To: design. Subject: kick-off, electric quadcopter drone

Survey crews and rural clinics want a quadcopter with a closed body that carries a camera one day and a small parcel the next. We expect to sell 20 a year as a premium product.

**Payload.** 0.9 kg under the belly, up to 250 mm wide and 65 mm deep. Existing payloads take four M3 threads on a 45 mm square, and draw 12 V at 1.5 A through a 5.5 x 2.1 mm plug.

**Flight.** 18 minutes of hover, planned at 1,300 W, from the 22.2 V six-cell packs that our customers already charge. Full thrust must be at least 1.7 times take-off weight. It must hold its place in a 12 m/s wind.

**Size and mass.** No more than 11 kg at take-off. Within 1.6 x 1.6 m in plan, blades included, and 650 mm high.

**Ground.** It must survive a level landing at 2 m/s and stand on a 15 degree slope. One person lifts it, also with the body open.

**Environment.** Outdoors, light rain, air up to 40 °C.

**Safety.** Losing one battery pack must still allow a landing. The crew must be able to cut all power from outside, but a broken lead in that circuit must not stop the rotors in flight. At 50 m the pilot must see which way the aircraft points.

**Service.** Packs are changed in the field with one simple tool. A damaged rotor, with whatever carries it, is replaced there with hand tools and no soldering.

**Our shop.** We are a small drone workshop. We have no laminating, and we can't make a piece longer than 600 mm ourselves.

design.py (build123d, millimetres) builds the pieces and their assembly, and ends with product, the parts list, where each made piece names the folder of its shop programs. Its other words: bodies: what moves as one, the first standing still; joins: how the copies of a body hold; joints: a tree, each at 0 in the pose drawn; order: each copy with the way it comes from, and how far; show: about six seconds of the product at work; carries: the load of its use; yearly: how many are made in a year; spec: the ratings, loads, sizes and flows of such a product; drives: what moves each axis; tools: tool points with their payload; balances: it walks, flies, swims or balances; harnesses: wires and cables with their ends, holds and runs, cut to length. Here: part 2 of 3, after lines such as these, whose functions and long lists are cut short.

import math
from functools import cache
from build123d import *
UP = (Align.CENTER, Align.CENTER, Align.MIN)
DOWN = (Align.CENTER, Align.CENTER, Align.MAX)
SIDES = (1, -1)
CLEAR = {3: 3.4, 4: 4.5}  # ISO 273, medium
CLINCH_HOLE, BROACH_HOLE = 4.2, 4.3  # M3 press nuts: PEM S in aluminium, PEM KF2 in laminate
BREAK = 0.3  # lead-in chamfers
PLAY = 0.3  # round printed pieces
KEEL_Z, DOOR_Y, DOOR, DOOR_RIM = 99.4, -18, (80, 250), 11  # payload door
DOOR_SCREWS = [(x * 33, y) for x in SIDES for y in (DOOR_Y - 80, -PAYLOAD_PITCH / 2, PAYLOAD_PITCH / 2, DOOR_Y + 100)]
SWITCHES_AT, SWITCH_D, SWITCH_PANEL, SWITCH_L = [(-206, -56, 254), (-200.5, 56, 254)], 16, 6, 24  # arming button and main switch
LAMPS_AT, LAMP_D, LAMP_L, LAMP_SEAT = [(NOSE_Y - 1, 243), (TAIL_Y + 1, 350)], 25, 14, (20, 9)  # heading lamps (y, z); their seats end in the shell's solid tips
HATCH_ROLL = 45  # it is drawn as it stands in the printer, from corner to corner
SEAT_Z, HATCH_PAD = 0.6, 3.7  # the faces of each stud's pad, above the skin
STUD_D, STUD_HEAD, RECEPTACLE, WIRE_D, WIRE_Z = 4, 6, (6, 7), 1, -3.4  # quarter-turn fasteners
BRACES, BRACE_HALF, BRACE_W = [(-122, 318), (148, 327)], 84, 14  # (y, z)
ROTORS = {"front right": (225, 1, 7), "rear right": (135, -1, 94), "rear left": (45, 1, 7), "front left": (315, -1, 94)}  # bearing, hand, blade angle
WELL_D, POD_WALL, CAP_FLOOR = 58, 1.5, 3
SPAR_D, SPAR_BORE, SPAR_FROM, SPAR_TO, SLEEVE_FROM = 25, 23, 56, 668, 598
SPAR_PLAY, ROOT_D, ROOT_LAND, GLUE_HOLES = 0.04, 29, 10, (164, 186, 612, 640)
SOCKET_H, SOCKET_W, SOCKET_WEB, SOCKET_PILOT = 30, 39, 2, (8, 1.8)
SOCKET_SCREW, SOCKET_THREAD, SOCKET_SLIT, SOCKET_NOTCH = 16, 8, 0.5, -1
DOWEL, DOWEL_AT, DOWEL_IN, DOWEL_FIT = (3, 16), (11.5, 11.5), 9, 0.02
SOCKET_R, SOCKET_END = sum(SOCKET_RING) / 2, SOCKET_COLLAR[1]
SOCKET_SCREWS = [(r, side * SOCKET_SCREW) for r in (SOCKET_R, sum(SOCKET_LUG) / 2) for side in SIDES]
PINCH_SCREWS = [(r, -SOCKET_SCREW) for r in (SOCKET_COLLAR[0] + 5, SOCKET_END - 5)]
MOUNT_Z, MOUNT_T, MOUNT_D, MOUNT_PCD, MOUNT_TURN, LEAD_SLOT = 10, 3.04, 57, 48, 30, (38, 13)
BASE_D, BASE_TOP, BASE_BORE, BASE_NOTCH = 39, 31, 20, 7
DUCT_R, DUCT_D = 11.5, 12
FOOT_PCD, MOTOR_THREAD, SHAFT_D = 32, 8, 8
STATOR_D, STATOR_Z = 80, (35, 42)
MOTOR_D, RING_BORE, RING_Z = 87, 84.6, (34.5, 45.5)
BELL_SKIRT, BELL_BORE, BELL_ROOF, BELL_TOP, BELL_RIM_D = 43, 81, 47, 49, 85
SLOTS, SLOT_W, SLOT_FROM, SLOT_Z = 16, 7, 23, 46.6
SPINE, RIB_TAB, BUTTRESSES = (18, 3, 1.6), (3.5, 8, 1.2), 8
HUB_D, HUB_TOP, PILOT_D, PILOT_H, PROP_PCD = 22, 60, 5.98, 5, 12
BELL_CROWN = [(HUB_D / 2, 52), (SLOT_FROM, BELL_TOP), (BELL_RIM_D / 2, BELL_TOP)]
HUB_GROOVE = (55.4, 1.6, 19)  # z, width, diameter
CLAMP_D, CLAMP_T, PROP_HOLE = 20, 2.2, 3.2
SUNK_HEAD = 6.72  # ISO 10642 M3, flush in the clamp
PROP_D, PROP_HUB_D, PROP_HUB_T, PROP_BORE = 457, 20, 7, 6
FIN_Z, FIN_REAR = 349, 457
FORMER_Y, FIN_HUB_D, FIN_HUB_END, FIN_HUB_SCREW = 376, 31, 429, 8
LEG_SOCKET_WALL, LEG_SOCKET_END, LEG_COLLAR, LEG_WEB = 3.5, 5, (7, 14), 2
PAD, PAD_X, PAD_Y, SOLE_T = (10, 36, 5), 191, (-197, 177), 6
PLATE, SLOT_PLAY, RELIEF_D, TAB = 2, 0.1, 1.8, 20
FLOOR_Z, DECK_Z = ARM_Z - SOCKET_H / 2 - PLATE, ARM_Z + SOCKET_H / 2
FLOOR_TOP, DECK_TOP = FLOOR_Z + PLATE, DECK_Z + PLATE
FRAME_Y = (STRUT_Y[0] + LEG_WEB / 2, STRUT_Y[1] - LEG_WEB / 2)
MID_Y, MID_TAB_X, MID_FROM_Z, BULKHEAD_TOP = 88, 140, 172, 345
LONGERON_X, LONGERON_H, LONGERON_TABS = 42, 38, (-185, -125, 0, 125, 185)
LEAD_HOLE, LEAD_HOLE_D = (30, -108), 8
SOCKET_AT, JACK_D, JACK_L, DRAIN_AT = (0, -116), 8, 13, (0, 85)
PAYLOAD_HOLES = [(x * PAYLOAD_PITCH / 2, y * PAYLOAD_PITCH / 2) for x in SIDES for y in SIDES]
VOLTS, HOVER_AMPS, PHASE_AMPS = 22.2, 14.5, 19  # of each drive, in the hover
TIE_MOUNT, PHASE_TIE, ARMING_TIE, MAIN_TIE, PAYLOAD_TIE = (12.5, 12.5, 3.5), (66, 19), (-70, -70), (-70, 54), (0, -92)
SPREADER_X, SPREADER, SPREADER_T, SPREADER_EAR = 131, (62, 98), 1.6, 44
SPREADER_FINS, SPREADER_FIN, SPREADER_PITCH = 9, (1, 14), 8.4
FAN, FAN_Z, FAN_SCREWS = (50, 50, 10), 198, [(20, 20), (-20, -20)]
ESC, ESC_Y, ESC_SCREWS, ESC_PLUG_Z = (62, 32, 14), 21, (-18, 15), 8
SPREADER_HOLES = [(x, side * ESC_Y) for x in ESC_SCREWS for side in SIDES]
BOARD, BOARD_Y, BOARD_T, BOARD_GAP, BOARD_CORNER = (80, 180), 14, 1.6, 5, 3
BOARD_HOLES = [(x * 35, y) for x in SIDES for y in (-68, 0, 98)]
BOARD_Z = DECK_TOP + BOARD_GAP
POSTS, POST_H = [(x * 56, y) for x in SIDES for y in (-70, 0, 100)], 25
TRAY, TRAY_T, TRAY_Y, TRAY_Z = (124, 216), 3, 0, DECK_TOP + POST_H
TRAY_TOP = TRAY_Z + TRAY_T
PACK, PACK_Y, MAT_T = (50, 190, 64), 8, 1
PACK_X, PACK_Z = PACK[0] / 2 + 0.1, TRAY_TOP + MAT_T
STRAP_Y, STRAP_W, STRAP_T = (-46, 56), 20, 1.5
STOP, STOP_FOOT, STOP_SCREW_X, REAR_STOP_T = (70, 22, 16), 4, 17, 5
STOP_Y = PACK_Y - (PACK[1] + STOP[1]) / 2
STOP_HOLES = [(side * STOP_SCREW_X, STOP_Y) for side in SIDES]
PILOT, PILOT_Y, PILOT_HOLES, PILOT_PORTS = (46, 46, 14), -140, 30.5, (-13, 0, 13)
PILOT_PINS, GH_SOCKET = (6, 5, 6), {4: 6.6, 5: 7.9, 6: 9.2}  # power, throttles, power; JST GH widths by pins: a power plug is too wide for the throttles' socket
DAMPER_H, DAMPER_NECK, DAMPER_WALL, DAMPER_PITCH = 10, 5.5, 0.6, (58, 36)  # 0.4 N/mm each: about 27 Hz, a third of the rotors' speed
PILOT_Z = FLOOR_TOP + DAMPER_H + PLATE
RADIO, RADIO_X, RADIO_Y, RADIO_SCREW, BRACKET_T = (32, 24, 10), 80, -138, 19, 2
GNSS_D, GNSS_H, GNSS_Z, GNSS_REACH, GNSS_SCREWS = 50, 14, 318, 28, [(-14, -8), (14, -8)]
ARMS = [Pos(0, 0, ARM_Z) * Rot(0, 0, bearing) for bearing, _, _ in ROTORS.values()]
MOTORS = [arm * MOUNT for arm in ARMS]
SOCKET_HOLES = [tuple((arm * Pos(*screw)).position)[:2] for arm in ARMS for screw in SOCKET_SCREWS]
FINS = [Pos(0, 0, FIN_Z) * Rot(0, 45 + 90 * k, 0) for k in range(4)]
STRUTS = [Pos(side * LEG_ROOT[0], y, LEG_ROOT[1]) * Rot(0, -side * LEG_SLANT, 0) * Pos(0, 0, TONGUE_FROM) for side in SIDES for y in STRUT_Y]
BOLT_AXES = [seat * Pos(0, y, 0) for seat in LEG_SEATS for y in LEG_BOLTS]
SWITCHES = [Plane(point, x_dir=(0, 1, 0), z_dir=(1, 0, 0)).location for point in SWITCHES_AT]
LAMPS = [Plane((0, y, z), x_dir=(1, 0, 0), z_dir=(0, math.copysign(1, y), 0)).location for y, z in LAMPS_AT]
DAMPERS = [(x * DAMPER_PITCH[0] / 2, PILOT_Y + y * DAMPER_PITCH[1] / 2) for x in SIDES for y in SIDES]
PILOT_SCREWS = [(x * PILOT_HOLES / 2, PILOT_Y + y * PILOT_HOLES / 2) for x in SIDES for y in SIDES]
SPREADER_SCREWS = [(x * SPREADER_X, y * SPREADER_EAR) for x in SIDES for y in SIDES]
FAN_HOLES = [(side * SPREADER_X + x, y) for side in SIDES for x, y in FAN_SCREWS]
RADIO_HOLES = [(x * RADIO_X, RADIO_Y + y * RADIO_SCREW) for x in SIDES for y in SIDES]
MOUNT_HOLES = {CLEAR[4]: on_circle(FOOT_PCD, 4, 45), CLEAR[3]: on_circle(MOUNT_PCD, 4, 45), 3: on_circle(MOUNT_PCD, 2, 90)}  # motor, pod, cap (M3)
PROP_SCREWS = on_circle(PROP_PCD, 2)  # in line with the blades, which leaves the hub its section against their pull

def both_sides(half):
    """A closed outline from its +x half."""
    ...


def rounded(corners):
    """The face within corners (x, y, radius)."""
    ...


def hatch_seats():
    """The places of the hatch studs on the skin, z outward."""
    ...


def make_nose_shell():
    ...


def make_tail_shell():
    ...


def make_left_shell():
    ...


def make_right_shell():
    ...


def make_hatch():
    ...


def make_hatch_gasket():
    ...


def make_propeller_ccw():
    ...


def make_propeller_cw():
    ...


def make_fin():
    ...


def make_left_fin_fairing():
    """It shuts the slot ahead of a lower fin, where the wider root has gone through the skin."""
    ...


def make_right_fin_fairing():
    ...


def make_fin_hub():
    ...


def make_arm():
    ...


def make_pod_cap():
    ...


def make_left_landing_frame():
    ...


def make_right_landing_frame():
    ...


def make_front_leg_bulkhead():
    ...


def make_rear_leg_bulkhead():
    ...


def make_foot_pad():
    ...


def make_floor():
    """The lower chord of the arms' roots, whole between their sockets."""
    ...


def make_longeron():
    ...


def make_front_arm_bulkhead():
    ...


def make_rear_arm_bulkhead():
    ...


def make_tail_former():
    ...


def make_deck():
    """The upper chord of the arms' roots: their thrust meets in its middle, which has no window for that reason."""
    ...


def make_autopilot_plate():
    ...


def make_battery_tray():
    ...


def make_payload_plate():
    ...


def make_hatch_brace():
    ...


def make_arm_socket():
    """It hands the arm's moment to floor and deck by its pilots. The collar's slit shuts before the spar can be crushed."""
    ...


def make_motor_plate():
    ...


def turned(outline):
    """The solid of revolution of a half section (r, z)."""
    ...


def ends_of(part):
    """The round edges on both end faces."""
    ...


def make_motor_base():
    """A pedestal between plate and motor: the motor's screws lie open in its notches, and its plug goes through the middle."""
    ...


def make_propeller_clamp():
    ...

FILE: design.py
# ---------------------------------------------------------------- equipment

def spreader_section():
    """A stock heat sink profile, fins downward."""
    with BuildSketch() as profile:
        Rectangle(SPREADER[1], SPREADER_T, align=(Align.CENTER, Align.MIN))
        with GridLocations(SPREADER_PITCH, 1, SPREADER_FINS, 1):
            Rectangle(*SPREADER_FIN, align=(Align.CENTER, Align.MAX))
    return profile.sketch


def make_heat_spreader():
    with BuildPart() as spreader:
        extrude(Plane.YZ * spreader_section(), amount=SPREADER[0] / 2, both=True)
        with Locations(*SPREADER_HOLES):
            Hole(CLINCH_HOLE / 2)
        with GridLocations(1, 2 * SPREADER_EAR, 1, 2):
            Hole(CLEAR[3] / 2)
    return spreader.part


def make_power_board():
    with BuildPart() as board:
        with BuildSketch(), Locations((0, BOARD_Y)):
            RectangleRounded(*BOARD, BOARD_CORNER)
        extrude(amount=BOARD_T)
        with Locations(*BOARD_HOLES):
            Hole(3.2 / 2)
    return board.part


def make_battery_mat():
    with BuildPart() as mat:
        with BuildSketch():
            RectangleRounded(2 * PACK[0] - 4, PACK[1] - 4, 5)
            with GridLocations(2 * PACK_X - 4, 60, 2, 3):
                RectangleRounded(34, 50, 8, mode=Mode.SUBTRACT)
        extrude(amount=MAT_T)
    return mat.part


def make_battery_stop():
    """Its slots take up 8 in the packs' length."""
    width, length, height = STOP
    with BuildPart() as stop:
        Box(width, length, STOP_FOOT, align=UP)
        with Locations((0, length / 2 - 1.5, 0)):
            Box(width, 3, height, align=UP)
        with GridLocations((width - 3) / 2, 1, 3, 1):
            Box(3, length, height, align=UP)
        chamfer(stop.edges().filter_by(Axis.X).group_by(Axis.Y)[0].group_by(Axis.Z)[-1], height - 5)
        with BuildSketch(), GridLocations(2 * STOP_SCREW_X, 1, 2, 1):
            SlotCenterToCenter(8, CLEAR[3], rotation=90)
        extrude(amount=STOP_FOOT, mode=Mode.SUBTRACT)
    return stop.part


def make_rear_stop():
    """A bar behind the packs, with an ear on each of the tray's last posts."""
    x, y = POSTS[2]
    back, ear = PACK_Y + PACK[1] / 2 + REAR_STOP_T, 10.5
    with BuildPart() as stop:
        with Locations((0, back, 0)):
            Box(2 * x + ear, REAR_STOP_T, STOP[2], align=(Align.CENTER, Align.MAX, Align.MIN))
            with GridLocations(2 * x, 1, 2, 1):
                Box(ear, back - y + ear / 2, STOP_FOOT, align=(Align.CENTER, Align.MAX, Align.MIN))
        with Locations((0, 0, STOP[2])), Locations(*POSTS[2::3]):
            CounterBoreHole(CLEAR[3] / 2, 3.4, STOP[2] - STOP_FOOT)
    return stop.part


def make_radio_bracket():
    with BuildPart() as bracket:
        with BuildSketch():
            Rectangle(RADIO[0], RADIO[1] + 4)
            SlotCenterToCenter(2 * RADIO_SCREW, 9, rotation=90)
        extrude(amount=BRACKET_T)
        with GridLocations(1, RADIO[1] + 2.4, 1, 2):
            Box(RADIO[0], 1.6, 8, align=UP)
        with GridLocations(1, 2 * RADIO_SCREW, 1, 2):
            Hole(CLEAR[3] / 2)
    return bracket.part


def make_gnss_bracket():
    with BuildPart() as bracket:
        with BuildSketch(Plane.XY.offset(-BRACKET_T)):
            Rectangle(44, GNSS_REACH, align=(Align.CENTER, Align.MIN))
        extrude(amount=BRACKET_T)
        with Locations((0, GNSS_REACH, -BRACKET_T)):
            Cylinder(GNSS_D / 2 + 1.8, 2 * BRACKET_T, align=UP)
            Hole(15)
        with Locations((0, GNSS_REACH, 0)):
            Cylinder(GNSS_D / 2 + PLAY, BRACKET_T, align=UP, mode=Mode.SUBTRACT)
        Box(44, BRACKET_T, 15, align=(Align.CENTER, Align.MIN, Align.MAX))
        with BuildSketch(*[Plane.YZ.offset(side * 21) for side in SIDES]):
            Polygon((0, -15), (42, -BRACKET_T), (0, -BRACKET_T), align=None)
        extrude(amount=1, both=True)
        with Locations(Plane.XZ), Locations(*GNSS_SCREWS):
            Hole(CLEAR[3] / 2, 4)
    return bracket.part


# ---------------------------------------------------------------- bought units and standard parts

def tube(outside, bore, length, align=UP):
    with BuildPart() as ring:
        Cylinder(outside / 2, length, align=align)
        if bore:
            Hole(bore / 2)
    return ring.part


def button_screw(d, length):
    """ISO 7380."""
    head, height, key = {3: (5.7, 1.65, 2), 4: (7.6, 2.2, 2.5), 5: (9.5, 2.75, 3)}[d]
    with BuildPart() as screw:
        with BuildSketch(Plane.XZ):
            with BuildLine():
                Polyline((0.4 * d, height), (0, height), (0, -length), (d / 2, -length), (d / 2, 0), (head / 2, 0), (head / 2, 0.15 * height))
                RadiusArc((0.4 * d, height), (head / 2, 0.15 * height), 0.6 * head)
            make_face()
        revolve(axis=Axis.Z)
        with BuildSketch(Plane.XY.offset(height)):
            RegularPolygon(key / 2, 6, major_radius=False)
        extrude(amount=-0.6 * height, mode=Mode.SUBTRACT)
    return screw.part


def keyed_screw(outline, key, depth):
    with BuildPart() as screw:
        add(turned(outline))
        with BuildSketch(Plane.XY.offset(outline[0][1])):
            RegularPolygon(key / 2, 6, major_radius=False)
        extrude(amount=-depth, mode=Mode.SUBTRACT)
    return screw.part


def cap_screw(d, length):
    """ISO 4762."""
    head, key = {3: (5.5, 2.5), 4: (7, 3)}[d]
    return keyed_screw([(0, d), (0, -length), (d / 2, -length), (d / 2, 0), (head / 2, 0), (head / 2, d)], key, d / 2)


def make_propeller_screw():
    return keyed_screw([(0, 0), (0, -16), (1.5, -16), (1.5, 1.5 - SUNK_HEAD / 2), (SUNK_HEAD / 2, 0)], 2, 1.2)


def make_hatch_stud():
    """Locked, its cams under the receptacle's wire. The retainer that keeps it in the hatch and the spring that lifts it clear aren't drawn"""
    tip, way = WIRE_Z - 2, WIRE_D + 0.2
    with BuildPart() as stud:
        add(turned([(0, HATCH_PAD), (0, tip), (STUD_D / 2 - BREAK, tip), (STUD_D / 2, tip + BREAK), (STUD_D / 2, HATCH_PAD - (STUD_HEAD - STUD_D) / 2), (STUD_HEAD / 2, HATCH_PAD)]))
        with Locations((0, 0, HATCH_PAD)):
            Box(STUD_D, 0.8, 1, align=DOWN, mode=Mode.SUBTRACT)
        with Locations((0, 0, WIRE_Z)):
            Box(way, STUD_HEAD, STUD_D, align=DOWN, mode=Mode.SUBTRACT)
        with Locations((0, 0, WIRE_Z - WIRE_D / 2)), PolarLocations(0, 2), Locations((-way / 2, way / 2)):
            Box(STUD_D, STUD_D, way, align=(Align.MIN, Align.MAX, Align.MIN), mode=Mode.SUBTRACT)
    return stud.part


def make_hatch_receptacle():
    with BuildPart() as receptacle:
        with Locations((0, 0, SEAT_Z)):
            Cylinder(RECEPTACLE[0] / 2, RECEPTACLE[1], align=DOWN)
            Hole((STUD_D + PLAY) / 2)
        with Locations((0, 0, WIRE_Z)):
            Cylinder(WIRE_D / 2, STUD_D + 1, rotation=(0, 90, 0))
    return receptacle.part


def press_nut(body, hole, shank):
    with BuildPart() as nut:
        Cylinder(body / 2, 1.5, align=UP)
        Cylinder(hole / 2, shank, align=DOWN)
        Hole(3 / 2)
    return nut.part


def make_broaching_nut():
    """Its knurl, 4.7 across, cuts its own splines in the laminate; it is drawn plain"""
    return press_nut(5.56, BROACH_HOLE + 0.09, 1.5)


def hexagon(flats, bore, height):
    with BuildPart() as nut:
        with BuildSketch():
            RegularPolygon(flats / 2, 6, major_radius=False)
        extrude(amount=height)
        Hole(bore / 2)
    return nut.part


def make_motor_foot():
    """Its bearings aren't drawn"""
    with BuildPart() as foot:
        with Locations((0, 0, BASE_TOP)):
            Cylinder(BASE_D / 2, STATOR_Z[1] - BASE_TOP, align=UP)
            Hole(SHAFT_D / 2 + 0.02)
            with PolarLocations(FOOT_PCD / 2, 4, 45):
                Cylinder(2, MOTOR_THREAD, align=UP, mode=Mode.SUBTRACT)  # M4
    return foot.part


def make_stator():
    teeth, stack = 36, STATOR_Z[1] - STATOR_Z[0]
    with BuildPart() as stator:
        with Locations((0, 0, sum(STATOR_Z) / 2)):
            Cylinder(STATOR_D / 2, stack)
            with PolarLocations(STATOR_D / 2, teeth, 180 / teeth):
                Box(20, 1.6, stack, mode=Mode.SUBTRACT)
            with PolarLocations(34.3, teeth):
                Box(8, 4.9, stack + 4)  # coils
            Hole(BASE_D / 2)
            with PolarLocations(24, 12):
                Hole(3.5)
    return stator.part


def make_motor_bell():
    groove_z, groove_w, groove_d = HUB_GROOVE
    tab_r = BELL_RIM_D / 2 - RIB_TAB[0] / 2 - 0.5
    with BuildPart() as rib:
        with Locations((tab_r - SPINE[0] / 2, 0, BELL_TOP)):
            Box(*SPINE, align=UP)
        fillet(rib.edges().group_by(Axis.Z)[-1], 1)
        with Locations((tab_r, 0, BELL_TOP)):
            Box(*RIB_TAB, align=UP)
    with BuildPart() as buttress:
        with BuildSketch(Plane.XZ):
            Polygon((HUB_D / 2 - 1, BELL_TOP), (SLOT_FROM - 1, BELL_TOP), (SLOT_FROM - 3, BELL_TOP + 2.5), (HUB_D / 2 + 1, groove_z), (HUB_D / 2 - 1, groove_z), align=None)
        extrude(amount=SPINE[1] / 2, both=True)
    with BuildPart() as bell:
        add(turned([(0, HUB_TOP + PILOT_H), (PILOT_D / 2, HUB_TOP + PILOT_H), (PILOT_D / 2, HUB_TOP), (HUB_D / 2, HUB_TOP), *BELL_CROWN, (BELL_RIM_D / 2, SLOT_Z),
                    (MOTOR_D / 2, SLOT_Z), (MOTOR_D / 2, RING_Z[1]), (RING_BORE / 2, RING_Z[1]), (RING_BORE / 2, BELL_SKIRT), (BELL_BORE / 2, BELL_SKIRT),
                    (BELL_BORE / 2, BELL_ROOF), (SHAFT_D / 2, BELL_ROOF), (SHAFT_D / 2, BASE_TOP + 1), (0, BASE_TOP + 1)]))
        chamfer(ends_of(bell), BREAK)
        with BuildSketch(Plane.XY.offset(groove_z)):
            Circle(HUB_D / 2)
            Circle(groove_d / 2, mode=Mode.SUBTRACT)
        extrude(amount=groove_w, mode=Mode.SUBTRACT)
        with BuildSketch(Plane.XY.offset(SLOT_Z)), PolarLocations(SLOT_FROM + SLOT_W / 4 + MOTOR_D / 4, SLOTS):
            SlotCenterToCenter(MOTOR_D / 2, SLOT_W)
        extrude(amount=10, mode=Mode.SUBTRACT)
        with PolarLocations(0, SLOTS, 180 / SLOTS):
            add(rib.part)
        with PolarLocations(0, BUTTRESSES, 180 / SLOTS):
            add(buttress.part)
        with Locations((0, 0, HUB_TOP)), Locations(*PROP_SCREWS):
            Cylinder(1.5, MOTOR_THREAD, align=DOWN, mode=Mode.SUBTRACT)  # M3
    return bell.part


def make_magnet_ring():
    with BuildPart() as ring:
        with Locations((0, 0, RING_Z[0])):
            Cylinder(MOTOR_D / 2, RING_Z[1] - RING_Z[0], align=UP)
            Hole(RING_BORE / 2)
        with Locations((0, 0, STATOR_Z[0])), PolarLocations(STATOR_D / 2 + 1.5, 42):
            Box(2, 5, STATOR_Z[1] - STATOR_Z[0], align=UP)
    return ring.part


def make_spar():
    with BuildPart() as spar:
        with BuildSketch(Plane.YZ.offset(SPAR_FROM)):
            Circle((SPAR_D - SPAR_PLAY) / 2)
            Circle(SPAR_BORE / 2, mode=Mode.SUBTRACT)
        extrude(amount=SPAR_TO - SPAR_FROM)
    return spar.part


def make_spar_bush():
    return turned([(10.5, -1.5), (12.3, -1.5), (12.3, 0), (SPAR_BORE / 2, 0), (SPAR_BORE / 2, 4), (10.5, 4)])


def make_grommet():
    return turned([(1.6, -1.5), (3.8, -1.5), (4.6, 0), (LEAD_HOLE_D / 2, 0), (LEAD_HOLE_D / 2, PLATE), (5.5, PLATE), (5.5, PLATE + 1.5), (1.6, PLATE + 1.5)])


def make_tie_mount():
    with BuildPart() as mount:
        Box(*TIE_MOUNT[:2], 1, align=UP)
        Box(7, 5, TIE_MOUNT[2], align=UP)
        with Locations((0, 0, 1)):
            Box(3.5, 5, 1.5, align=UP, mode=Mode.SUBTRACT)
    return mount.part


def module(size, corner, sockets=(), holes=()):
    """A cased unit standing on z = 0, with sockets (place of the mouth, size of the hollow about it) and M3 mounting holes."""
    with BuildPart() as case:
        Box(*size, align=UP)
        fillet(case.edges().filter_by(Axis.Z), corner)
        chamfer(case.edges().group_by(Axis.Z)[-1], 0.8)
        for mouth, hollow in sockets:
            with Locations(mouth):
                Box(*hollow, mode=Mode.SUBTRACT)
        for hole in holes:
            with Locations(hole):
                Hole(3.2 / 2)
    return case.part


def make_speed_controller():
    with BuildPart() as esc:
        add(module(ESC, 2.5, [((-ESC[0] / 2, 0, ESC_PLUG_Z), (16, 19.4, 8.4))], [(x, 0) for x in ESC_SCREWS]))  # MR60
        with Locations(*[(0, side * y, ESC[2]) for side in SIDES for y in (6, 9, 12)]):
            Box(ESC[0] - 20, 1.5, 2, align=DOWN, mode=Mode.SUBTRACT)
    return esc.part


def make_autopilot():
    half, middle = PILOT[0] / 2, PILOT[2] / 2
    sockets = [*[((x, half, middle), (GH_SOCKET[pins], 6, 4.6)) for x, pins in zip(PILOT_PORTS, PILOT_PINS)],
               *[((side * half, 0, middle), (6, GH_SOCKET[4], 4.6)) for side in SIDES],
               ((0, 0, PILOT[2]), (GH_SOCKET[6], 4.6, 6)), ((PILOT_PORTS[0], 0, PILOT[2]), (GH_SOCKET[4], 4.6, 6))]  # JST GH
    return module(PILOT, 4, sockets, [(x, y - PILOT_Y) for x, y in PILOT_SCREWS])


def radio(aerial):
    with BuildPart() as unit:
        add(module(RADIO, 2, [((-RADIO[0] / 2, 0, RADIO[2] / 2), (6, 6.6, 4.6))]))  # JST GH
        with Locations((8, 0, RADIO[2])):
            Cylinder(3.5, aerial, align=UP)
        fillet(unit.edges().sort_by(Axis.Z)[-1], 2)
    return unit.part


def make_gnss_receiver():
    with BuildPart() as puck:
        Cylinder(GNSS_D / 2, GNSS_H, align=UP)
        fillet(puck.edges().sort_by(Axis.Z)[-1], 4)
        with Locations((0, GNSS_D / 2, GNSS_H / 2)):
            Box(9.2, 6, 4.6, mode=Mode.SUBTRACT)  # JST GH
    return puck.part


def make_battery():
    with BuildPart() as pack:
        Box(*PACK, align=UP)
        fillet(pack.edges(), 4)
    return pack.part


def make_battery_strap():
    half, under = PACK_X + PACK[0] / 2, -TRAY_T - MAT_T
    with BuildPart() as strap:
        with BuildSketch(Plane.XZ):
            add(rounded(both_sides([(half + STRAP_T, under - STRAP_T, 2), (half + STRAP_T, PACK[2] + STRAP_T, 4 + STRAP_T)])))
            add(rounded(both_sides([(half, under, 0.5), (half, PACK[2], 4)])), mode=Mode.SUBTRACT)
        extrude(amount=STRAP_W / 2, both=True)
    return strap.part


def make_damper():
    """A hollow ball, buttoned into the plates at both ends."""
    neck, ball = DAMPER_NECK / 2, DAMPER_H / 2 + 0.5
    end = [(1.5, -PLATE - 1), (neck, -PLATE - 1), (neck + 0.6, -PLATE), (neck, -PLATE), (neck, 0), (neck + 1, 0), (neck + 1, 1)]
    other = [(r, DAMPER_H - z) for r, z in end]
    with BuildPart() as damper:
        with BuildSketch(Plane.XZ):
            with BuildLine():
                lower, upper = Polyline((neck, 1), (1.5, 1), *end), Polyline((neck, DAMPER_H - 1), (1.5, DAMPER_H - 1), *other)
                ThreePointArc(lower @ 1, (ball, DAMPER_H / 2), upper @ 1)
                ThreePointArc(lower @ 0, (ball - DAMPER_WALL, DAMPER_H / 2), upper @ 0)
            make_face()
        revolve(axis=Axis.Z)
    return damper.part


def make_fan():
    """Frame and impeller are drawn as one"""
    with BuildPart() as fan:
        Box(*FAN, align=UP)
        fillet(fan.edges().filter_by(Axis.Z), 4)
        Hole(FAN[0] / 2 - 1)
        with PolarLocations(math.hypot(*FAN_SCREWS[0]), 4, 45):
            Hole(CLEAR[3] / 2)
        Cylinder(11, FAN[2], align=UP)
        with Locations((0, 0, FAN[2])), PolarLocations(0, 2, 0, 180):
            Box(FAN[0] - 1, 2, 1.5, align=DOWN)
        with Locations((0, 0, 4)), PolarLocations(16, 7):
            Box(13, 9, 0.8, rotation=(35, 0, 0))
    return fan.part


def make_push_switch():
    return turned([(0, -2.5), (6, -2.5), (6, -1.8), (8.2, -1.8), (9, -1), (9, 0), (SWITCH_D / 2, 0), (SWITCH_D / 2, 14), (7, 14), (7, SWITCH_L), (0, SWITCH_L)])


# ---------------------------------------------------------------- assembly

FLIP, UPRIGHT, HALF_TURN = Rot(180, 0, 0), Rot(90, 0, 0), (Rot(0, 0, 0), Rot(0, 0, 180))
SPUN = [motor * Rot(0, 0, angle - bearing - MOUNT_TURN) for motor, (bearing, _, angle) in zip(MOTORS, ROTORS.values())]
QUARTERS = [(math.copysign(1, motor.position.X), math.copysign(1, motor.position.Y)) for motor in MOTORS]
SPREADERS = [turn * Pos(SPREADER_X, 0, FLOOR_TOP) for turn in HALF_TURN]
ESCS = [Pos(x * SPREADER_X, y * ESC_Y, FLOOR_TOP + SPREADER_T) * HALF_TURN[x < 0] for x, y in QUARTERS]
RADIOS = [Pos(0, RADIO_Y, FLOOR_TOP) * turn * Pos(RADIO_X, 0, 0) for turn in HALF_TURN]
TIES = [*[Pos(x * PHASE_TIE[0], y * PHASE_TIE[1], FLOOR_TOP) for x, y in QUARTERS], *[esc * Pos(0, 0, ESC[2]) for esc in ESCS],
        Pos(*ARMING_TIE, DECK_TOP) * Rot(0, 0, -45), Pos(*MAIN_TIE, DECK_TOP), Pos(*PAYLOAD_TIE, KEEL_Z) * Rot(0, 0, 90)]


def level(points, z, turn=Rot(0, 0, 0)):
    return [Pos(x, y, z) * turn for x, y in points]


def under_motors(points, z):
    return [motor * place for motor in MOTORS for place in level(points, z, FLIP)]


if __name__ == "__main__":
    def copies(piece, places):
        return [place * piece for place in places]

    assembly = Compound(children=[
        Location() * make_nose_shell(),  # Nose shell-1
        Location() * make_left_shell(),  # Left shell-1
        Location() * make_right_shell(),  # Right shell-1
        Location() * make_tail_shell(),  # Tail shell-1
        Rot(0, -HATCH_ROLL, 0) * make_hatch(),  # Hatch-1
        Location() * make_hatch_gasket(),  # Hatch gasket-1
        *copies(make_hatch_receptacle(), hatch_seats()),  # Hatch receptacle
        *copies(make_hatch_stud(), hatch_seats()),  # Hatch stud
        *copies(make_hatch_brace(), [Pos(0, y, z) for y, z in BRACES]),  # Hatch brace
        *copies(tube(4, 3, 4, DOWN), [Pos(side * BRACE_HALF, y, z) for side in SIDES for y, z in BRACES]),  # Brace insert
        *copies(button_screw(3, 6), [Pos(side * BRACE_HALF, y, z + PLATE) for side in SIDES for y, z in BRACES]),  # Brace screw
        Pos(0, 0, FLOOR_Z) * make_floor(),  # Floor-1
        *copies(make_longeron(), [Pos(side * LONGERON_X - PLATE / 2, 0, FLOOR_Z - LONGERON_H / 2) * Plane.YZ.location for side in SIDES]),  # Longeron
        Pos(0, PLATE / 2 - MID_Y, 0) * UPRIGHT * make_front_arm_bulkhead(),  # Front arm bulkhead-1
        Pos(0, PLATE / 2 + MID_Y, 0) * UPRIGHT * make_rear_arm_bulkhead(),  # Rear arm bulkhead-1
        Location() * make_front_leg_bulkhead(),  # Front leg bulkhead-1
        Location() * make_rear_leg_bulkhead(),  # Rear leg bulkhead-1
        Pos(0, FORMER_Y, 0) * UPRIGHT * make_tail_former(),  # Tail former-1
        Location() * make_fin_hub(),  # Fin hub-1
        *copies(tube(4, 3, 4, DOWN), [Pos(side * FIN_HUB_SCREW, FORMER_Y, FIN_Z) * UPRIGHT for side in SIDES]),  # Hub insert
        *copies(button_screw(3, 6), [Pos(side * FIN_HUB_SCREW, FORMER_Y - PLATE, FIN_Z) * UPRIGHT for side in SIDES]),  # Hub screw
        *copies(make_fin(), FINS),  # Fin
        Location() * make_left_fin_fairing(),  # Left fin fairing-1
        Location() * make_right_fin_fairing(),  # Right fin fairing-1
        LAMPS[0] * turned([(0, 0), (LAMP_D / 2, 0), (LAMP_D / 2, LAMP_L - 4), (LAMP_D / 2 - 4, LAMP_L), (0, LAMP_L)]),  # Nose lamp-1
        LAMPS[1] * turned([(0, 0), (LAMP_D / 2, 0), (LAMP_D / 2, LAMP_L - 4), (LAMP_D / 2 - 4, LAMP_L), (0, LAMP_L)]),  # Tail lamp-1
        Location() * make_left_landing_frame(),  # Left landing frame-1
        Location() * make_right_landing_frame(),  # Right landing frame-1
        *copies(make_foot_pad(), [Pos(side * PAD_X, y, 0) for side in SIDES for y in PAD_Y]),  # Foot pad
        *copies(tube(5, 4, 8, DOWN), BOLT_AXES),  # Leg insert
        *copies(tube(9, 4.3, 0.8), [axis * Pos(0, 0, LEG_SOCKET_END) for axis in BOLT_AXES]),  # Leg washer
        *copies(cap_screw(4, 12), [axis * Pos(0, 0, LEG_SOCKET_END + 0.8) for axis in BOLT_AXES]),  # Leg bolt
        *copies(make_arm_socket(), ARMS),  # Arm socket
        *copies(tube(DOWEL[0], 0, DOWEL[1]), [arm * Plane.YZ.offset(SOCKET_END - DOWEL_IN).location * Pos(*DOWEL_AT) for arm in ARMS]),  # Arm dowel
        *copies(button_screw(3, 8), level(SOCKET_HOLES, FLOOR_Z, FLIP) + level(SOCKET_HOLES, DECK_TOP)),  # Socket screw
        *copies(cap_screw(3, 25), [arm * place for arm in ARMS for place in level(PINCH_SCREWS, SOCKET_H / 2)]),  # Clamp screw
        *copies(make_arm(), ARMS),  # Arm
        *copies(make_spar(), ARMS),  # Spar
        *copies(make_spar_bush(), [arm * Plane.YZ.offset(SPAR_FROM).location for arm in ARMS]),  # Spar grommet
        *copies(tube(4, 3, 4, DOWN), under_motors(MOUNT_HOLES[CLEAR[3]], MOUNT_Z)),  # Pod insert
        *copies(make_motor_plate(), [motor * Pos(0, 0, MOUNT_Z - MOUNT_T) for motor in MOTORS]),  # Motor plate
        *copies(button_screw(3, 8), under_motors(MOUNT_HOLES[CLEAR[3]], MOUNT_Z - MOUNT_T)),  # Plate screw
        *copies(button_screw(4, 30), under_motors(MOUNT_HOLES[CLEAR[4]], MOUNT_Z - MOUNT_T)),  # Motor screw
        *copies(make_pod_cap(), MOTORS),  # Pod cap
        *copies(button_screw(3, 6), under_motors(MOUNT_HOLES[3], MOUNT_Z - MOUNT_T - CAP_FLOOR)),  # Cap screw
        *copies(make_motor_base(), MOTORS),  # Motor base
        *copies(make_motor_foot(), MOTORS),  # Motor foot
        *copies(make_stator(), MOTORS),  # Stator
        *copies(make_motor_bell(), SPUN),  # Motor bell
        *copies(make_magnet_ring(), SPUN),  # Magnet ring
        *copies(make_propeller_ccw(), SPUN[0::2]),  # Propeller CCW
        *copies(make_propeller_cw(), SPUN[1::2]),  # Propeller CW
        *copies(make_propeller_clamp(), [rotor * Pos(0, 0, HUB_TOP + PROP_HUB_T) for rotor in SPUN]),  # Propeller clamp
        *copies(make_propeller_screw(), [rotor * place for rotor in SPUN for place in level(PROP_SCREWS, HUB_TOP + PROP_HUB_T + CLAMP_T)]),  # Propeller screw
        *copies(make_heat_spreader(), SPREADERS),  # Heat spreader
        *copies(press_nut(6.3, CLINCH_HOLE, 0.9), [spreader * place for spreader in SPREADERS for place in level(SPREADER_HOLES, 0, FLIP)]),  # Spreader nut
        *copies(button_screw(3, 6), level(SPREADER_SCREWS, FLOOR_TOP + SPREADER_T)),  # Spreader screw
        *copies(tube(4, 3, 4, DOWN), level(FAN_HOLES, FAN_Z)),  # Fan insert
        *copies(make_fan(), [Pos(side * SPREADER_X, 0, FAN_Z) for side in SIDES]),  # Fan
        *copies(button_screw(3, 16), level(FAN_HOLES, FAN_Z + FAN[2])),  # Fan screw
        *copies(make_speed_controller(), ESCS),  # Speed controller
        *copies(button_screw(3, 20), [esc * Pos(x, 0, ESC[2]) for esc in ESCS for x in ESC_SCREWS]),  # Controller screw
        Pos(0, 0, DECK_Z) * make_deck(),  # Deck-1
        *copies(make_broaching_nut(), level(BOARD_HOLES, DECK_Z, FLIP)),  # Deck nut
        *copies(tube(6, 3.2, BOARD_GAP), level(BOARD_HOLES, DECK_TOP)),  # Board spacer
        Pos(0, 0, BOARD_Z) * make_power_board(),  # Power board-1
        *copies(button_screw(3, 10), level(BOARD_HOLES, BOARD_Z + BOARD_T)),  # Board screw
        *copies(hexagon(5.5, 3, POST_H), level(POSTS, DECK_TOP)),  # Tray post
        *copies(button_screw(3, 8), level(POSTS, DECK_Z, FLIP)),  # Post screw
        Pos(0, 0, TRAY_Z) * make_battery_tray(),  # Battery tray-1
        *copies(button_screw(3, 8), level(POSTS[0::3] + POSTS[1::3], TRAY_TOP)),  # Tray screw
        Pos(0, PACK_Y, TRAY_TOP) * make_battery_mat(),  # Battery mat-1
        Pos(0, STOP_Y, TRAY_TOP) * make_battery_stop(),  # Battery stop-1
        *copies(make_broaching_nut(), level(STOP_HOLES, TRAY_Z, FLIP)),  # Tray nut
        Pos(0, 0, TRAY_TOP) * make_rear_stop(),  # Rear stop-1
        *copies(button_screw(3, 12), level(STOP_HOLES + POSTS[2::3], TRAY_TOP + STOP_FOOT)),  # Stop screw
        *copies(make_battery(), [Pos(side * PACK_X, PACK_Y, PACK_Z) for side in SIDES]),  # Battery
        *copies(make_battery_strap(), [Pos(0, y, PACK_Z) for y in STRAP_Y]),  # Battery strap
        *copies(make_broaching_nut(), level(SPREADER_SCREWS + RADIO_HOLES, FLOOR_Z, FLIP)),  # Floor nut
        *copies(make_damper(), level(DAMPERS, FLOOR_TOP)),  # Damper
        Pos(0, 0, PILOT_Z - PLATE) * make_autopilot_plate(),  # Autopilot plate-1
        *copies(make_broaching_nut(), level(PILOT_SCREWS, PILOT_Z - PLATE, FLIP)),  # Autopilot nut
        Pos(0, PILOT_Y, PILOT_Z) * make_autopilot(),  # Autopilot-1
        *copies(button_screw(3, 20), level(PILOT_SCREWS, PILOT_Z + PILOT[2])),  # Autopilot screw
        *copies(make_radio_bracket(), RADIOS),  # Radio bracket
        *copies(button_screw(3, 6), level(RADIO_HOLES, FLOOR_TOP + BRACKET_T)),  # Radio screw
        RADIOS[0] * Pos(0, 0, BRACKET_T) * radio(60),  # Telemetry radio-1
        RADIOS[1] * Pos(0, 0, BRACKET_T) * radio(32),  # Control receiver-1
        Pos(0, FRAME_Y[0], GNSS_Z) * make_gnss_bracket(),  # GNSS bracket-1
        *copies(tube(4, 3, 4, DOWN), [Pos(x, FRAME_Y[0], GNSS_Z + z) * UPRIGHT * FLIP for x, z in GNSS_SCREWS]),  # GNSS insert
        *copies(button_screw(3, 6), [Pos(x, FRAME_Y[0] + BRACKET_T, GNSS_Z + z) * UPRIGHT * FLIP for x, z in GNSS_SCREWS]),  # GNSS screw
        Pos(0, FRAME_Y[0] + GNSS_REACH, GNSS_Z) * make_gnss_receiver(),  # GNSS receiver-1
        *copies(make_tie_mount(), TIES),  # Tie mount
        Pos(*LEAD_HOLE, FLOOR_Z) * make_grommet(),  # Floor grommet-1
        SWITCHES[0] * make_push_switch(),  # Arming switch-1
        SWITCHES[1] * make_push_switch(),  # Main switch-1
        *copies(hexagon(19, SWITCH_D, 3), [switch * Pos(0, 0, SWITCH_PANEL) for switch in SWITCHES]),  # Switch nut
        Pos(0, 0, KEEL_Z - PLATE) * make_payload_plate(),  # Payload plate-1
        *copies(make_broaching_nut(), level(PAYLOAD_HOLES, KEEL_Z)),  # Payload nut
        *copies(button_screw(3, 6), level(PAYLOAD_HOLES, KEEL_Z - PLATE, FLIP)),  # Payload screw
        *copies(tube(4, 3, 4, DOWN), level(DOOR_SCREWS, KEEL_Z, FLIP)),  # Door insert
        *copies(button_screw(3, 6), level(DOOR_SCREWS, KEEL_Z - PLATE, FLIP)),  # Door screw
        Pos(*SOCKET_AT, KEEL_Z - PLATE) * FLIP * turned([(0, -JACK_L), (3.25, -JACK_L), (3.25, -8), (JACK_D / 2, -8), (JACK_D / 2, 0), (5, 0), (5, 2), (2.8, 2), (2.8, -7), (0, -7)]),  # Payload socket-1
        Pos(*SOCKET_AT, KEEL_Z) * hexagon(13, JACK_D, 4),  # Socket nut-1
    ])


# ---------------------------------------------------------------- product

def names(piece, count, batch=0):
    """The names of count copies; batch picks a later run of as many."""
    return [f"{piece}-{batch * count + k + 1}" for k in range(count)]


def joined(many, one, how):
    return [[copy, one, how] for copy in many]

def at(place, x=0, y=0, z=0):
    return [round(value, 3) for value in (place * Pos(x, y, z)).position]


def way(place, x=0, y=0, z=0):
    return [round(value, 6) for value in (place * Pos(x, y, z)).position - place.position]


def put(what, source, travel):
    return {"put": [what] if isinstance(what, str) else what, "from": source, "travel": travel}


def thread(d, pitch, start, end, male=False):
    return {"male": male, "d": d, "pitch": pitch, "from": start, "to": end}


def made(material, finish, *pieces):
    return {piece: {"folder": piece.lower().replace(" ", "_"), "material": material, "finish": finish} for piece in pieces}


def standard(size, *pieces, finish="stainless steel"):
    return {piece: {"bought": size, "finish": finish} for piece in pieces}


ABOVE, BELOW, AHEAD, ASTERN = [0, 0, 1], [0, 0, -1], [0, -1, 0], [0, 1, 0]
CARBON, GLOSS, ANODISED = "#3a3a3c paint", "#1c1c1d paint", "#242426 anodised aluminium"
MOTOR = "brushless outrunner motor 8107, 350 rpm/V, 22.2 V 860 W, dynamically balanced, with leads and MR60 plug"
PROPELLER = "carbon propeller 18 x 6.5, {}, balanced, bore 6 and two holes on 12"

pieces = {
    **made("PA12", CARBON, "Nose shell", "Left shell", "Right shell", "Tail shell", "Hatch", "Fin", "Left fin fairing", "Right fin fairing"),
    **made("PA12", GLOSS, "Arm", "Pod cap", "Left landing frame", "Right landing frame"),
    **made("PA12", "dark grey plastic", "Front leg bulkhead", "Rear leg bulkhead", "Fin hub", "Battery stop", "Rear stop", "Radio bracket", "GNSS bracket"),
    **made("phenolic laminate", "#2c2c2e plastic", "Floor", "Longeron", "Front arm bulkhead", "Rear arm bulkhead", "Tail former", "Deck", "Battery tray",
           "Payload plate", "Autopilot plate", "Hatch brace"),
    **made("aluminium 6061-T6", ANODISED, "Arm socket", "Motor plate", "Motor base", "Propeller clamp"),
    **made("aluminium 6063-T6", "aluminium", "Heat spreader"),
    **made("rubber EPDM", "black rubber", "Foot pad", "Battery mat"),
    **made("FR4", "green plastic", "Power board"),
    **standard("ISO7380 M3x6", "Brace screw", "Hub screw", "Cap screw", "Radio screw", "GNSS screw", "Door screw", "Payload screw", "Spreader screw"),
    **standard("ISO7380 M3x8", "Socket screw", "Plate screw", "Post screw", "Tray screw"),
    **standard("ISO7380 M3x10", "Board screw"),
    **standard("ISO7380 M3x12", "Stop screw"),
    **standard("ISO7380 M3x16", "Fan screw"),
    **standard("ISO7380 M3x20", "Controller screw", "Autopilot screw"),
    **standard("ISO7380 M4x30", "Motor screw"),
    **standard("ISO10642 M3x16", "Propeller screw", finish="blackened stainless steel"),
    **standard("ISO4762 M3x25", "Clamp screw"),
    **standard("ISO4762 M4x12", "Leg bolt"),
    **standard("ISO7089 M4", "Leg washer"),
    **standard("ISO2338 3x16", "Arm dowel"),
    **standard("INSERT M3x4", "Brace insert", "Hub insert", "Pod insert", "Door insert", "Fan insert", "GNSS insert", finish="brass"),
    **standard("INSERT M4x8", "Leg insert", finish="brass"),
    **standard("CLINCH M3", "Spreader nut"),
    **standard("JACK 5.5x2.1", "Payload socket"),
    **standard("ISO4035 M8x1", "Socket nut"),
    **{f"{plate} nut": {"bought": "broaching nut for laminate, PEM KFS2-M3", "material": "stainless steel", "finish": "stainless steel", "grams": 0.3,
                        "threads": [thread(3, 0.5, [0, 0, -1.5], [0, 0, 1.5])]} for plate in ("Deck", "Tray", "Floor", "Payload", "Autopilot")},
    "Hatch stud": {"bought": "quarter-turn stud 4, flush slotted head, captive and self-ejecting", "material": "stainless steel", "finish": "blackened stainless steel", "grams": 0.9},
    "Hatch receptacle": {"bought": "quarter-turn receptacle with spring wire clip, knurled 6 x 7 for plastics", "material": "brass", "finish": "brass", "grams": 0.8},
    "Hatch gasket": {"bought": "self-adhesive EPDM foam tape 4.5 x 3", "material": "foam", "finish": "black foam", "grams": 4},
    "Spar": {"bought": "roll-wrapped carbon fibre arm tube 25 x 23, ground to f8 and cut to length", "material": "carbon fibre", "finish": "black plastic", "grams": 72},
    "Spar grommet": {"bought": "open rubber grommet for a 23 bore", "material": "rubber", "finish": "black rubber", "grams": 0.6},
    "Floor grommet": {"bought": "rubber grommet 3.2 x 8 x 2", "material": "rubber", "finish": "black rubber", "grams": 0.4},
    "Tie mount": {"bought": "self-adhesive cable tie mount 12.5 x 12.5", "material": "PA6", "finish": "black plastic", "grams": 0.3},
    "Motor foot": {"bought": MOTOR, "material": "aluminium", "finish": ANODISED, "grams": 28,
                   "threads": [thread(4, 0.7, [x, y, BASE_TOP], [x, y, BASE_TOP + MOTOR_THREAD]) for x, y in MOUNT_HOLES[CLEAR[4]]]},
    "Stator": {"bought": MOTOR, "material": "steel", "finish": "copper", "grams": 95},
    "Motor bell": {"bought": MOTOR, "material": "aluminium", "finish": ANODISED, "grams": 56,
                   "threads": [thread(3, 0.5, [x, y, HUB_TOP], [x, y, HUB_TOP - MOTOR_THREAD]) for x, y in PROP_SCREWS]},
    "Magnet ring": {"bought": MOTOR, "material": "steel", "finish": "#2e2e30 paint", "grams": 48},
    "Propeller CCW": {"bought": PROPELLER.format("anticlockwise"), "material": "carbon fibre", "finish": CARBON, "grams": 34},
    "Propeller CW": {"bought": PROPELLER.format("clockwise"), "material": "carbon fibre", "finish": CARBON, "grams": 34},
    "Speed controller": {"bought": "brushless speed controller 6S 60 A, with MR60 socket and leads", "material": "aluminium", "finish": "#a82820 anodised aluminium", "grams": 48},
    "Fan": {"bought": "fan 50 x 10, 24 V 1.5 W, ball bearings", "finish": "black plastic", "grams": 18},
    "Battery": {"bought": "lithium polymer battery pack 6S 22.2 V 11 Ah, with protection, thermistor and XT90-S lead", "finish": "#27508c plastic", "grams": 1300},
    "Battery strap": {"bought": "hook-and-loop strap 20 x 400", "material": "fabric", "finish": "#c0281e fabric", "grams": 7},
    "Autopilot": {"bought": "autopilot with gyroscopes, accelerometers and barometer, 5 V 2.5 W", "finish": "#d8d8d4 plastic", "grams": 38},
    "Telemetry radio": {"bought": "telemetry radio 868 MHz with aerial, 5 V 0.5 W", "finish": "black plastic", "grams": 18},
    "Control receiver": {"bought": "control receiver 2.4 GHz with aerial, 5 V 0.5 W", "finish": "black plastic", "grams": 12},
    "GNSS receiver": {"bought": "satellite receiver with compass, 5 V 1 W", "finish": "black plastic", "grams": 32},
    "Nose lamp": {"bought": "self-powered LED lamp for drones, white, 10 cd steady, rainproof, 25 x 14, charged by USB", "finish": "white plastic", "grams": 10},
    "Tail lamp": {"bought": "self-powered LED lamp for drones, red, 10 cd steady, rainproof, 25 x 14, charged by USB", "finish": "#c0281e plastic", "grams": 10},
    "Damper": {"bought": "hollow silicone damping ball 11 x 10, 30 Shore A", "material": "silicone", "finish": "#3a6ea8 rubber", "grams": 0.4},
    "Tray post": {"bought": "hexagon spacer M3 x 25, tapped through", "material": "aluminium", "finish": "aluminium", "grams": 1.4, "threads": [thread(3, 0.5, [0, 0, 0], [0, 0, POST_H])]},
    "Board spacer": {"bought": "round plastic spacer 6 x 3.2 x 5", "material": "PA6", "finish": "white plastic", "grams": 0.1},
    **{name: {"bought": kind, "finish": finish, "grams": 10, "threads": [thread(SWITCH_D, 1, [0, 0, 0], [0, 0, 14], True)]} for name, kind, finish in (
        ("Arming switch", "momentary push switch 16 mm with red LED ring, IP67", "black plastic"),
        ("Main switch", "latching push switch 16 mm, two poles, gold contacts, IP67", "#c0281e plastic"))},
    "Switch nut": {"bought": "panel nut M16x1", "material": "brass", "finish": "nickel", "grams": 3, "threads": [thread(SWITCH_D, 1, [0, 0, 0], [0, 0, 3])]},
}
pieces["Arm socket"]["threads"] = [*[thread(3, 0.5, [x, y, side * SOCKET_H / 2], [x, y, side * (SOCKET_H / 2 - SOCKET_THREAD)]) for x, y in SOCKET_SCREWS for side in SIDES],
                                   *[thread(3, 0.5, [x, y, -SOCKET_H / 2], [x, y, -SOCKET_SLIT / 2]) for x, y in PINCH_SCREWS]]
pieces["Motor plate"]["threads"] = [thread(3, 0.5, [x, y, 0], [x, y, MOUNT_T]) for x, y in MOUNT_HOLES[3]]

# Every screw but those of the payload is set with medium threadlocker; the clamp screws take 0.6 N m, the leg bolts 0.8.
# An arm comes off with its two clamp screws, a cable tie and its plug.
joins = [
    *[[shoulder, end, "glue"] for shoulder in ("Left shell-1", "Right shell-1") for end in ("Nose shell-1", "Tail shell-1", "Front arm bulkhead-1", "Rear arm bulkhead-1", "Hatch gasket-1")],
    *[[member, f"{end} {kind} bulkhead-1", "glue"] for member in ("Floor-1", *names("Longeron", 2)) for end in ("Front", "Rear") for kind in ("arm", "leg")],
    *joined(names("Longeron", 2), "Floor-1", "glue"),
    *joined(["Front leg bulkhead-1", "Hatch gasket-1"], "Nose shell-1", "glue"),
    *joined(["Rear leg bulkhead-1", "Tail former-1", "Hatch gasket-1", "Left fin fairing-1", "Right fin fairing-1", *names("Fin", 4)], "Tail shell-1", "glue"),
    *joined(names("Fin", 4), "Fin hub-1", "glue"),
    *joined(names("Hub insert", 2), "Fin hub-1", "press"),
    *joined(names("Hatch receptacle", 2), "Nose shell-1", "press"),
    *joined(names("Hatch receptacle", 2, 5), "Tail shell-1", "press"),
    *[[receptacle, stud, "clamp"] for receptacle, stud in zip(names("Hatch receptacle", 12), names("Hatch stud", 12))],
    *joined(names("Floor nut", 8), "Floor-1", "press"),
    *joined(names("Deck nut", 6), "Deck-1", "press"),
    *joined(names("Tray nut", 2), "Battery tray-1", "press"),
    *joined(names("Autopilot nut", 4), "Autopilot plate-1", "press"),
    *joined(names("GNSS insert", 2), "Front leg bulkhead-1", "press"),
    *joined(names("Payload nut", 4), "Payload plate-1", "press"),
    *[[strap, held, "tie"] for strap in names("Battery strap", 2) for held in ("Battery tray-1", *names("Battery", 2))],  # hook and loop
    *[[mount, base, "glue"] for mount, base in zip(names("Tie mount", 11), [*["Floor-1"] * 4, *names("Speed controller", 4), "Deck-1", "Deck-1", "Payload plate-1"])],
    *joined(["Floor grommet-1", *names("Damper", 4)], "Floor-1", "press"),  # buttoned in
    *joined(names("Damper", 4), "Autopilot plate-1", "press"),
    ["Battery mat-1", "Battery tray-1", "glue"],
    ["Telemetry radio-1", "Radio bracket-1", "glue"],  # these five sit on double-sided foam tape
    ["Control receiver-1", "Radio bracket-2", "glue"],
    ["GNSS receiver-1", "GNSS bracket-1", "glue"],
    ["Nose lamp-1", "Nose shell-1", "glue"],
    ["Tail lamp-1", "Tail shell-1", "glue"],
]

groups = []
for k, (hand, side) in enumerate(zip(("Left", "Right"), SIDES)):
    shell, leg, seats = f"{hand} shell-1", f"{hand} landing frame-1", range(2 + k, 10, 2)
    inserts = names("Brace insert", 2, k), names("Fan insert", 2, k), names("Door insert", 4, k)
    joins += joined(sum(inserts, [f"Hatch receptacle-{n + 1}" for n in seats]), shell, "press") + joined(names("Spreader nut", 4, k), f"Heat spreader-{k + 1}", "press")
    joins += joined(names("Foot pad", 2, k), leg, "glue") + joined(names("Leg insert", 4, k), leg, "press")
    groups += [
        {"group": f"{hand} shoulder", "steps": [
            {"put": [shell]}, *[put(f"Hatch receptacle-{n + 1}", way(hatch_seats()[n], z=1), 10) for n in seats],
            put(inserts[0], ABOVE, 40), put(inserts[1], ABOVE, 150), put(inserts[2], BELOW, 10),
            {"put": [f"Fan-{k + 1}"], "path": [[0, 0, 10], [-170 * side, 0, 0]]}, put(names("Fan screw", 2, k), ABOVE, 170),
            *[put(["Arming switch-1", "Main switch-1"], [-1, 0, 0], 40), put(names("Switch nut", 2), [1, 0, 0], 220)] * (side < 0)]},
        {"group": f"{hand} leg", "steps": [
            {"put": [leg]}, put(names("Foot pad", 2, k), BELOW, 10), *[put(f"Leg insert-{n + 1}", way(BOLT_AXES[n], z=1), 20) for n in range(4 * k, 4 * k + 4)]]},
        {"group": f"{hand} spreader", "steps": [{"put": [f"Heat spreader-{k + 1}"]}, put(names("Spreader nut", 4, k), BELOW, 20)]}]

bodies, joints, drives, arms_in, propellers_on = {"airframe": []}, [], [], [], []
for k, (rotor, (_, hand, _)) in enumerate(ROTORS.items()):
    n, up, down, inboard, outboard = k + 1, way(MOTORS[k], z=1), way(MOTORS[k], z=-1), way(ARMS[k], x=-1), way(ARMS[k], x=1)
    prop = f"Propeller {'CCW' if hand > 0 else 'CW'}-{k // 2 + 1}"
    bodies[f"{rotor} rotor"] = [f"Motor bell-{n}", f"Magnet ring-{n}", prop, f"Propeller clamp-{n}", *names("Propeller screw", 2, k)]
    joints.append({"name": rotor, "type": "hinge", "on": "airframe", "moves": f"{rotor} rotor", "at": at(MOTORS[k], z=STATOR_Z[0]), "axis": way(MOTORS[k], z=hand)})
    drives.append({"joint": rotor, "by": [f"Stator-{n}", f"Magnet ring-{n}"], "rated": 0.7, "peak": 1.0, "speed": 6500 * 6, "brake": False})
    joins += [[f"Spar-{n}", f"Arm-{n}", "glue"], [f"Spar grommet-{n}", f"Spar-{n}", "press"], *joined(names("Pod insert", 4, k), f"Arm-{n}", "press"),
              [f"Arm socket-{n}", f"Spar-{n}", "clamp"], [f"Arm dowel-{n}", f"Arm socket-{n}", "press"]]
    groups += [
        {"group": f"socket {n}", "steps": [{"put": [f"Arm socket-{n}"]}, put(f"Arm dowel-{n}", outboard, 15)]},
        {"group": f"arm {n}", "steps": [
            {"put": [f"Arm-{n}"]}, put(f"Spar-{n}", inboard, 530), put(f"Spar grommet-{n}", inboard, 10), put(names("Pod insert", 4, k), down, 45),
            put(f"Motor plate-{n}", down, 40), put(names("Plate screw", 4, k), down, 45), put(f"Motor base-{n}", up, 25),
            put([f"{part}-{n}" for part in ("Motor foot", "Stator", "Motor bell", "Magnet ring")], up, 25), put(names("Motor screw", 4, k), down, 65),
            put(f"Pod cap-{n}", down, 35), put(names("Cap screw", 2, k), down, 40)]}]
    arms_in.append(put(f"@arm {n}", outboard, 260))
    propellers_on += [put(prop, up, 20), put(f"Propeller clamp-{n}", up, 15), put(names("Propeller screw", 2, k), up, 25)]

order = [
    *groups,
    {"group": "floor", "steps": [
        {"put": ["Floor-1"]}, put(names("Floor nut", 8), BELOW, 10), put("@Left spreader", ABOVE, 20), put("@Right spreader", ABOVE, 20), put(names("Spreader screw", 4), ABOVE, 15),
        put("Floor grommet-1", ABOVE, 10), put(names("Damper", 4), ABOVE, 10), put(names("Tie mount", 4), ABOVE, 10),
        *[put(f"@socket {n}", ABOVE, 15) for n in (1, 2, 3, 4)], put(names("Socket screw", 16), BELOW, 30),
        put(names("Radio bracket", 2), ABOVE, 35), put(names("Radio screw", 4), ABOVE, 40)]},
    {"group": "front bulkhead", "steps": [{"put": ["Front leg bulkhead-1"]}, put(names("GNSS insert", 2), ASTERN, 30)]},
    {"group": "former", "steps": [{"put": ["Fin hub-1"]}, put(names("Hub insert", 2), AHEAD, 10), put("Tail former-1", AHEAD, 10), put(names("Hub screw", 2), AHEAD, 10)]},
    {"group": "tail", "steps": [
        {"put": ["Tail shell-1"]}, *[put(f"Hatch receptacle-{n + 1}", way(hatch_seats()[n], z=1), 15) for n in (10, 11)], {"put": ["@former"], "path": [[0, -280, -20]]},
        *[put(f"Fin-{k + 1}", way(fin, z=1), 100) for k, fin in enumerate(FINS)],
        put("Left fin fairing-1", way(FINS[1], z=1), 40), put("Right fin fairing-1", way(FINS[2], z=1), 40),
        put("Tail lamp-1", ASTERN, 20)]},
    {"group": "nose", "steps": [
        {"put": ["Nose shell-1"]}, *[put(f"Hatch receptacle-{n + 1}", way(hatch_seats()[n], z=1), 15) for n in (0, 1)], put("Nose lamp-1", AHEAD, 20)]},
    {"group": "deck", "steps": [
        {"put": ["Deck-1"]}, put(names("Deck nut", 6), BELOW, 10), put(names("Tray post", 6), ABOVE, 10), put(names("Post screw", 6), BELOW, 15),
        put(names("Tie mount", 2, 4), ABOVE, 30)]},
    {"group": "autopilot plate", "steps": [{"put": ["Autopilot plate-1"]}, put(names("Autopilot nut", 4), BELOW, 10)]},
    {"group": "tray", "steps": [
        {"put": ["Battery tray-1"]}, put(names("Tray nut", 2), BELOW, 10), put("Battery mat-1", ABOVE, 10), put("Battery stop-1", ABOVE, 10), put(names("Stop screw", 2), ABOVE, 25)]},
    {"group": "door", "steps": [
        {"put": ["Payload plate-1"]}, put(names("Payload nut", 4), ABOVE, 10), put(names("Payload screw", 4), BELOW, 10),
        put("Payload socket-1", BELOW, 20), put("Socket nut-1", ABOVE, 20), put("Tie mount-11", ABOVE, 20)]},
    {"put": ["@floor"]}, put(names("Longeron", 2), BELOW, 30), put(["Front arm bulkhead-1", "Rear arm bulkhead-1"], BELOW, 60),
    put("@front bulkhead", AHEAD, 50), put("Rear leg bulkhead-1", ASTERN, 50), put("GNSS bracket-1", ASTERN, 60), put(names("GNSS screw", 2), ASTERN, 70),
    put("@deck", ABOVE, 100), put(names("Socket screw", 16, 1), ABOVE, 100),
    put("@Left shoulder", [1, 0, 0], 220), put("@Right shoulder", [-1, 0, 0], 220), put("@nose", AHEAD, 100), put("@tail", ASTERN, 100),
    put("@Left leg", way(STRUTS[0], z=-1), 120), put("@Right leg", way(STRUTS[2], z=-1), 120),
    *[put(f"Leg {part}-{n + 1}", way(axis, z=1), 260) for n, axis in enumerate(BOLT_AXES) for part in ("washer", "bolt")],
    *[{"put": [f"Speed controller-{k + 1}"], "path": [[0, 0, 35], [-20 * x, 0, 0], [0, 0, 150]]} for k, (x, _) in enumerate(QUARTERS)],
    put(names("Controller screw", 8), ABOVE, 180), put(names("Tie mount", 4, 1), ABOVE, 180),
    *arms_in, put(names("Clamp screw", 8), ABOVE, 170),
    put(names("Board spacer", 6), ABOVE, 140), put("Power board-1", ABOVE, 140), put(names("Board screw", 6), ABOVE, 150),
    *[{"put": [unit], "path": [[0, 0, 15], [0, 10, 0], [0, 0, 145]]} for unit in ("@autopilot plate", "Autopilot-1")], put(names("Autopilot screw", 4), ABOVE, 170),
    *[{"put": [unit], "path": [[0, 0, 12], [-20 * side, 0, 16], [-25 * side, 5, 20], [0, 0, 140]]}
      for unit, side in zip(("Telemetry radio-1", "Control receiver-1"), SIDES)],
    {"put": ["GNSS receiver-1"], "path": [[0, 0, 4], [0, 50, 0], [0, 0, 80]]},
    put("@door", BELOW, 30), put(names("Door screw", 8), BELOW, 15),
    put("@tray", ABOVE, 120), put(names("Tray screw", 4), ABOVE, 120), put("Rear stop-1", ABOVE, 120), put(names("Stop screw", 2, 1), ABOVE, 120),
    put(names("Hatch brace", 2), ABOVE, 80), put(names("Brace screw", 4), ABOVE, 80), put("Hatch gasket-1", ABOVE, 110),
    *propellers_on,
    put("Battery-1", ABOVE, 120), put("Battery-2", ABOVE, 120), {"put": names("Battery strap", 2), "in_place": "threaded"}, put("Hatch-1", ABOVE, 110),
    *[{**put(f"Hatch stud-{n + 1}", way(seat, z=1), 15), "turn": {"at": at(seat), "axis": way(seat, z=1), "angle": 90}} for n, seat in enumerate(hatch_seats())],
]

# Rails
#   VBAT   two 6S packs on J1 and J2, 22.2 V, each behind 90 A of fuses, an ideal diode, a suppressor and a transistor switch: 58 A in the hover, 155 A for seconds
#   DRIVE1 to DRIVE4   40 A fuses, on J3 to J6: the speed controllers
#   +5V1, +5V2   step-down converters, 2 A each at the plug, on J13 and J11: the autopilot, which feeds both radios and the satellite receiver
#   +12V   step-down converter, 1.5 A, on J15: the payload socket
#   FAN1, FAN2   0.5 A fuses, on J16 and J17: the fans, which blow outside air through the spreaders' fins, past the packs and out under the tail
# Each motor has a 60 A speed controller, with its throttle from J7 to J10; it is sensorless and freewheels, since the diodes take no current back.
# The autopilot's throttles come in on J12, the only plug of five pins; the power ports beside it, J11 and J13, share one pin order and may change places.
# Each power port reports its own pack's current and voltage, so the autopilot doesn't arm with a pack that is flat or unplugged.
# The main switch on J14 is the stop button: its contacts close to turn every rail off, so a broken lead or a bouncing contact stops nothing in flight.
# The arming switch is a momentary button on the autopilot, which starts up disarmed and ignores it in the air.

def plug(copy, kind, place, mouth, out, row):
    return {"on": copy, "by": kind, "at": at(place, *mouth), "out": way(place, *out), "row": way(place, *row)}


def port(number):
    return {"board": "Power board-1", "ref": f"J{number}"}


def tied(mount, bundle):
    return {"tie": f"Tie mount-{mount + 1}", "at": at(TIES[mount], z=TIE_MOUNT[2] + bundle / 2), "along": way(TIES[mount], x=1)}


def signal_lead(name, after, first, second, run, cores, holds=None):
    """A lead of AWG28, 0.93 over the insulation as JST GH asks, pin to pin; cores: (net, colour, amps)."""
    return {"name": name, "after": after, "ends": {"a": {**first, "keyed": "label"}, "b": {**second, "keyed": "label"}},
            "holds": holds or {}, "runs": [{"via": ["a", *run, "b"], "cover": "twisted"}],
            "wires": [[net, f"a.{pin}", f"b.{pin}", f"AWG28 silicone {colour}", amps] for pin, (net, colour, amps) in enumerate(cores, 1)]}


X, Y, Z, BACK, UNDER = (1, 0, 0), (0, 1, 0), (0, 0, 1), (-1, 0, 0), (0, 0, -1)
AUTOPILOT = Pos(0, PILOT_Y, PILOT_Z + PILOT[2] / 2)
harnesses = []
for k, (rotor, (x, y)) in enumerate(zip(ROTORS, QUARTERS)):
    n, arm, motor, esc, controller = k + 1, ARMS[k], MOTORS[k], ESCS[k], f"Speed controller-{k + 1}"
    harnesses += [
        {"name": f"Phases {rotor}", "after": f"Motor screw-{4 * n}",
         "ends": {"motor": {**plug(f"Motor foot-{n}", "lead", motor, (DUCT_R, 0, BASE_TOP), UNDER, Y), "pitch": 3.7},
                  "esc": {**plug(controller, "MR60", esc, (-ESC[0] / 2, 0, ESC_PLUG_Z), BACK, Y), "after": f"@arm {n}"}},
         "holds": {"duct": {"by": "glue", "on": f"Motor base-{n}", "at": at(motor, DUCT_R, 0, MOUNT_Z + 1), "along": way(motor, z=1)},  # silicone, in the mouth of the duct
                   "root": {"by": "glue", "on": f"Spar grommet-{n}", "at": at(arm, SPAR_FROM + 1, 6.2 * x * y), "along": way(arm, x=1)},
                   "tie": {**tied(k, 8.6), "after": f"@arm {n}"}},
         "runs": [["motor", 21, "duct"], {"via": ["duct", 690, at(motor, 0, 0, -5), at(arm, SPAR_TO), "root", 56, "tie"], "cover": "braid"}, ["tie", 21, "esc"]],
         "wires": [[f"{phase}{n}", f"motor.{pin}", f"esc.{pin}", f"AWG14 silicone {colour}", PHASE_AMPS] for pin, (phase, colour) in enumerate(zip("UVW", ("yellow", "blue", "black")), 1)]},
        {"name": f"Controller {rotor}", "after": "Board screw-1",
         "ends": {"esc": {**plug(controller, "lead", esc, (ESC[0] / 2, 0, ESC_PLUG_Z), X, Y), "pitch": 4.7}, "power": port(n + 2), "signal": port(n + 6)},
         "holds": {"tie": tied(k + 4, 8)},
         "runs": [["esc", 100, at(esc, ESC[0] / 2 + 22, 0, 16), at(esc, ESC[0] / 2 + 4, 0, 30), "tie", 85, "power"], ["tie", 100, "signal"]],
         "wires": [["GND", "esc.1", "power.1", "AWG12 silicone black", HOVER_AMPS], [f"DRIVE{n}", "esc.2", "power.2", "AWG12 silicone red", HOVER_AMPS],
                   [f"THROTTLE{n}", "esc.3", "signal.1", "AWG28 silicone white", 0.01], ["GND", "esc.4", "signal.2", "AWG28 silicone black", 0.01]]}]
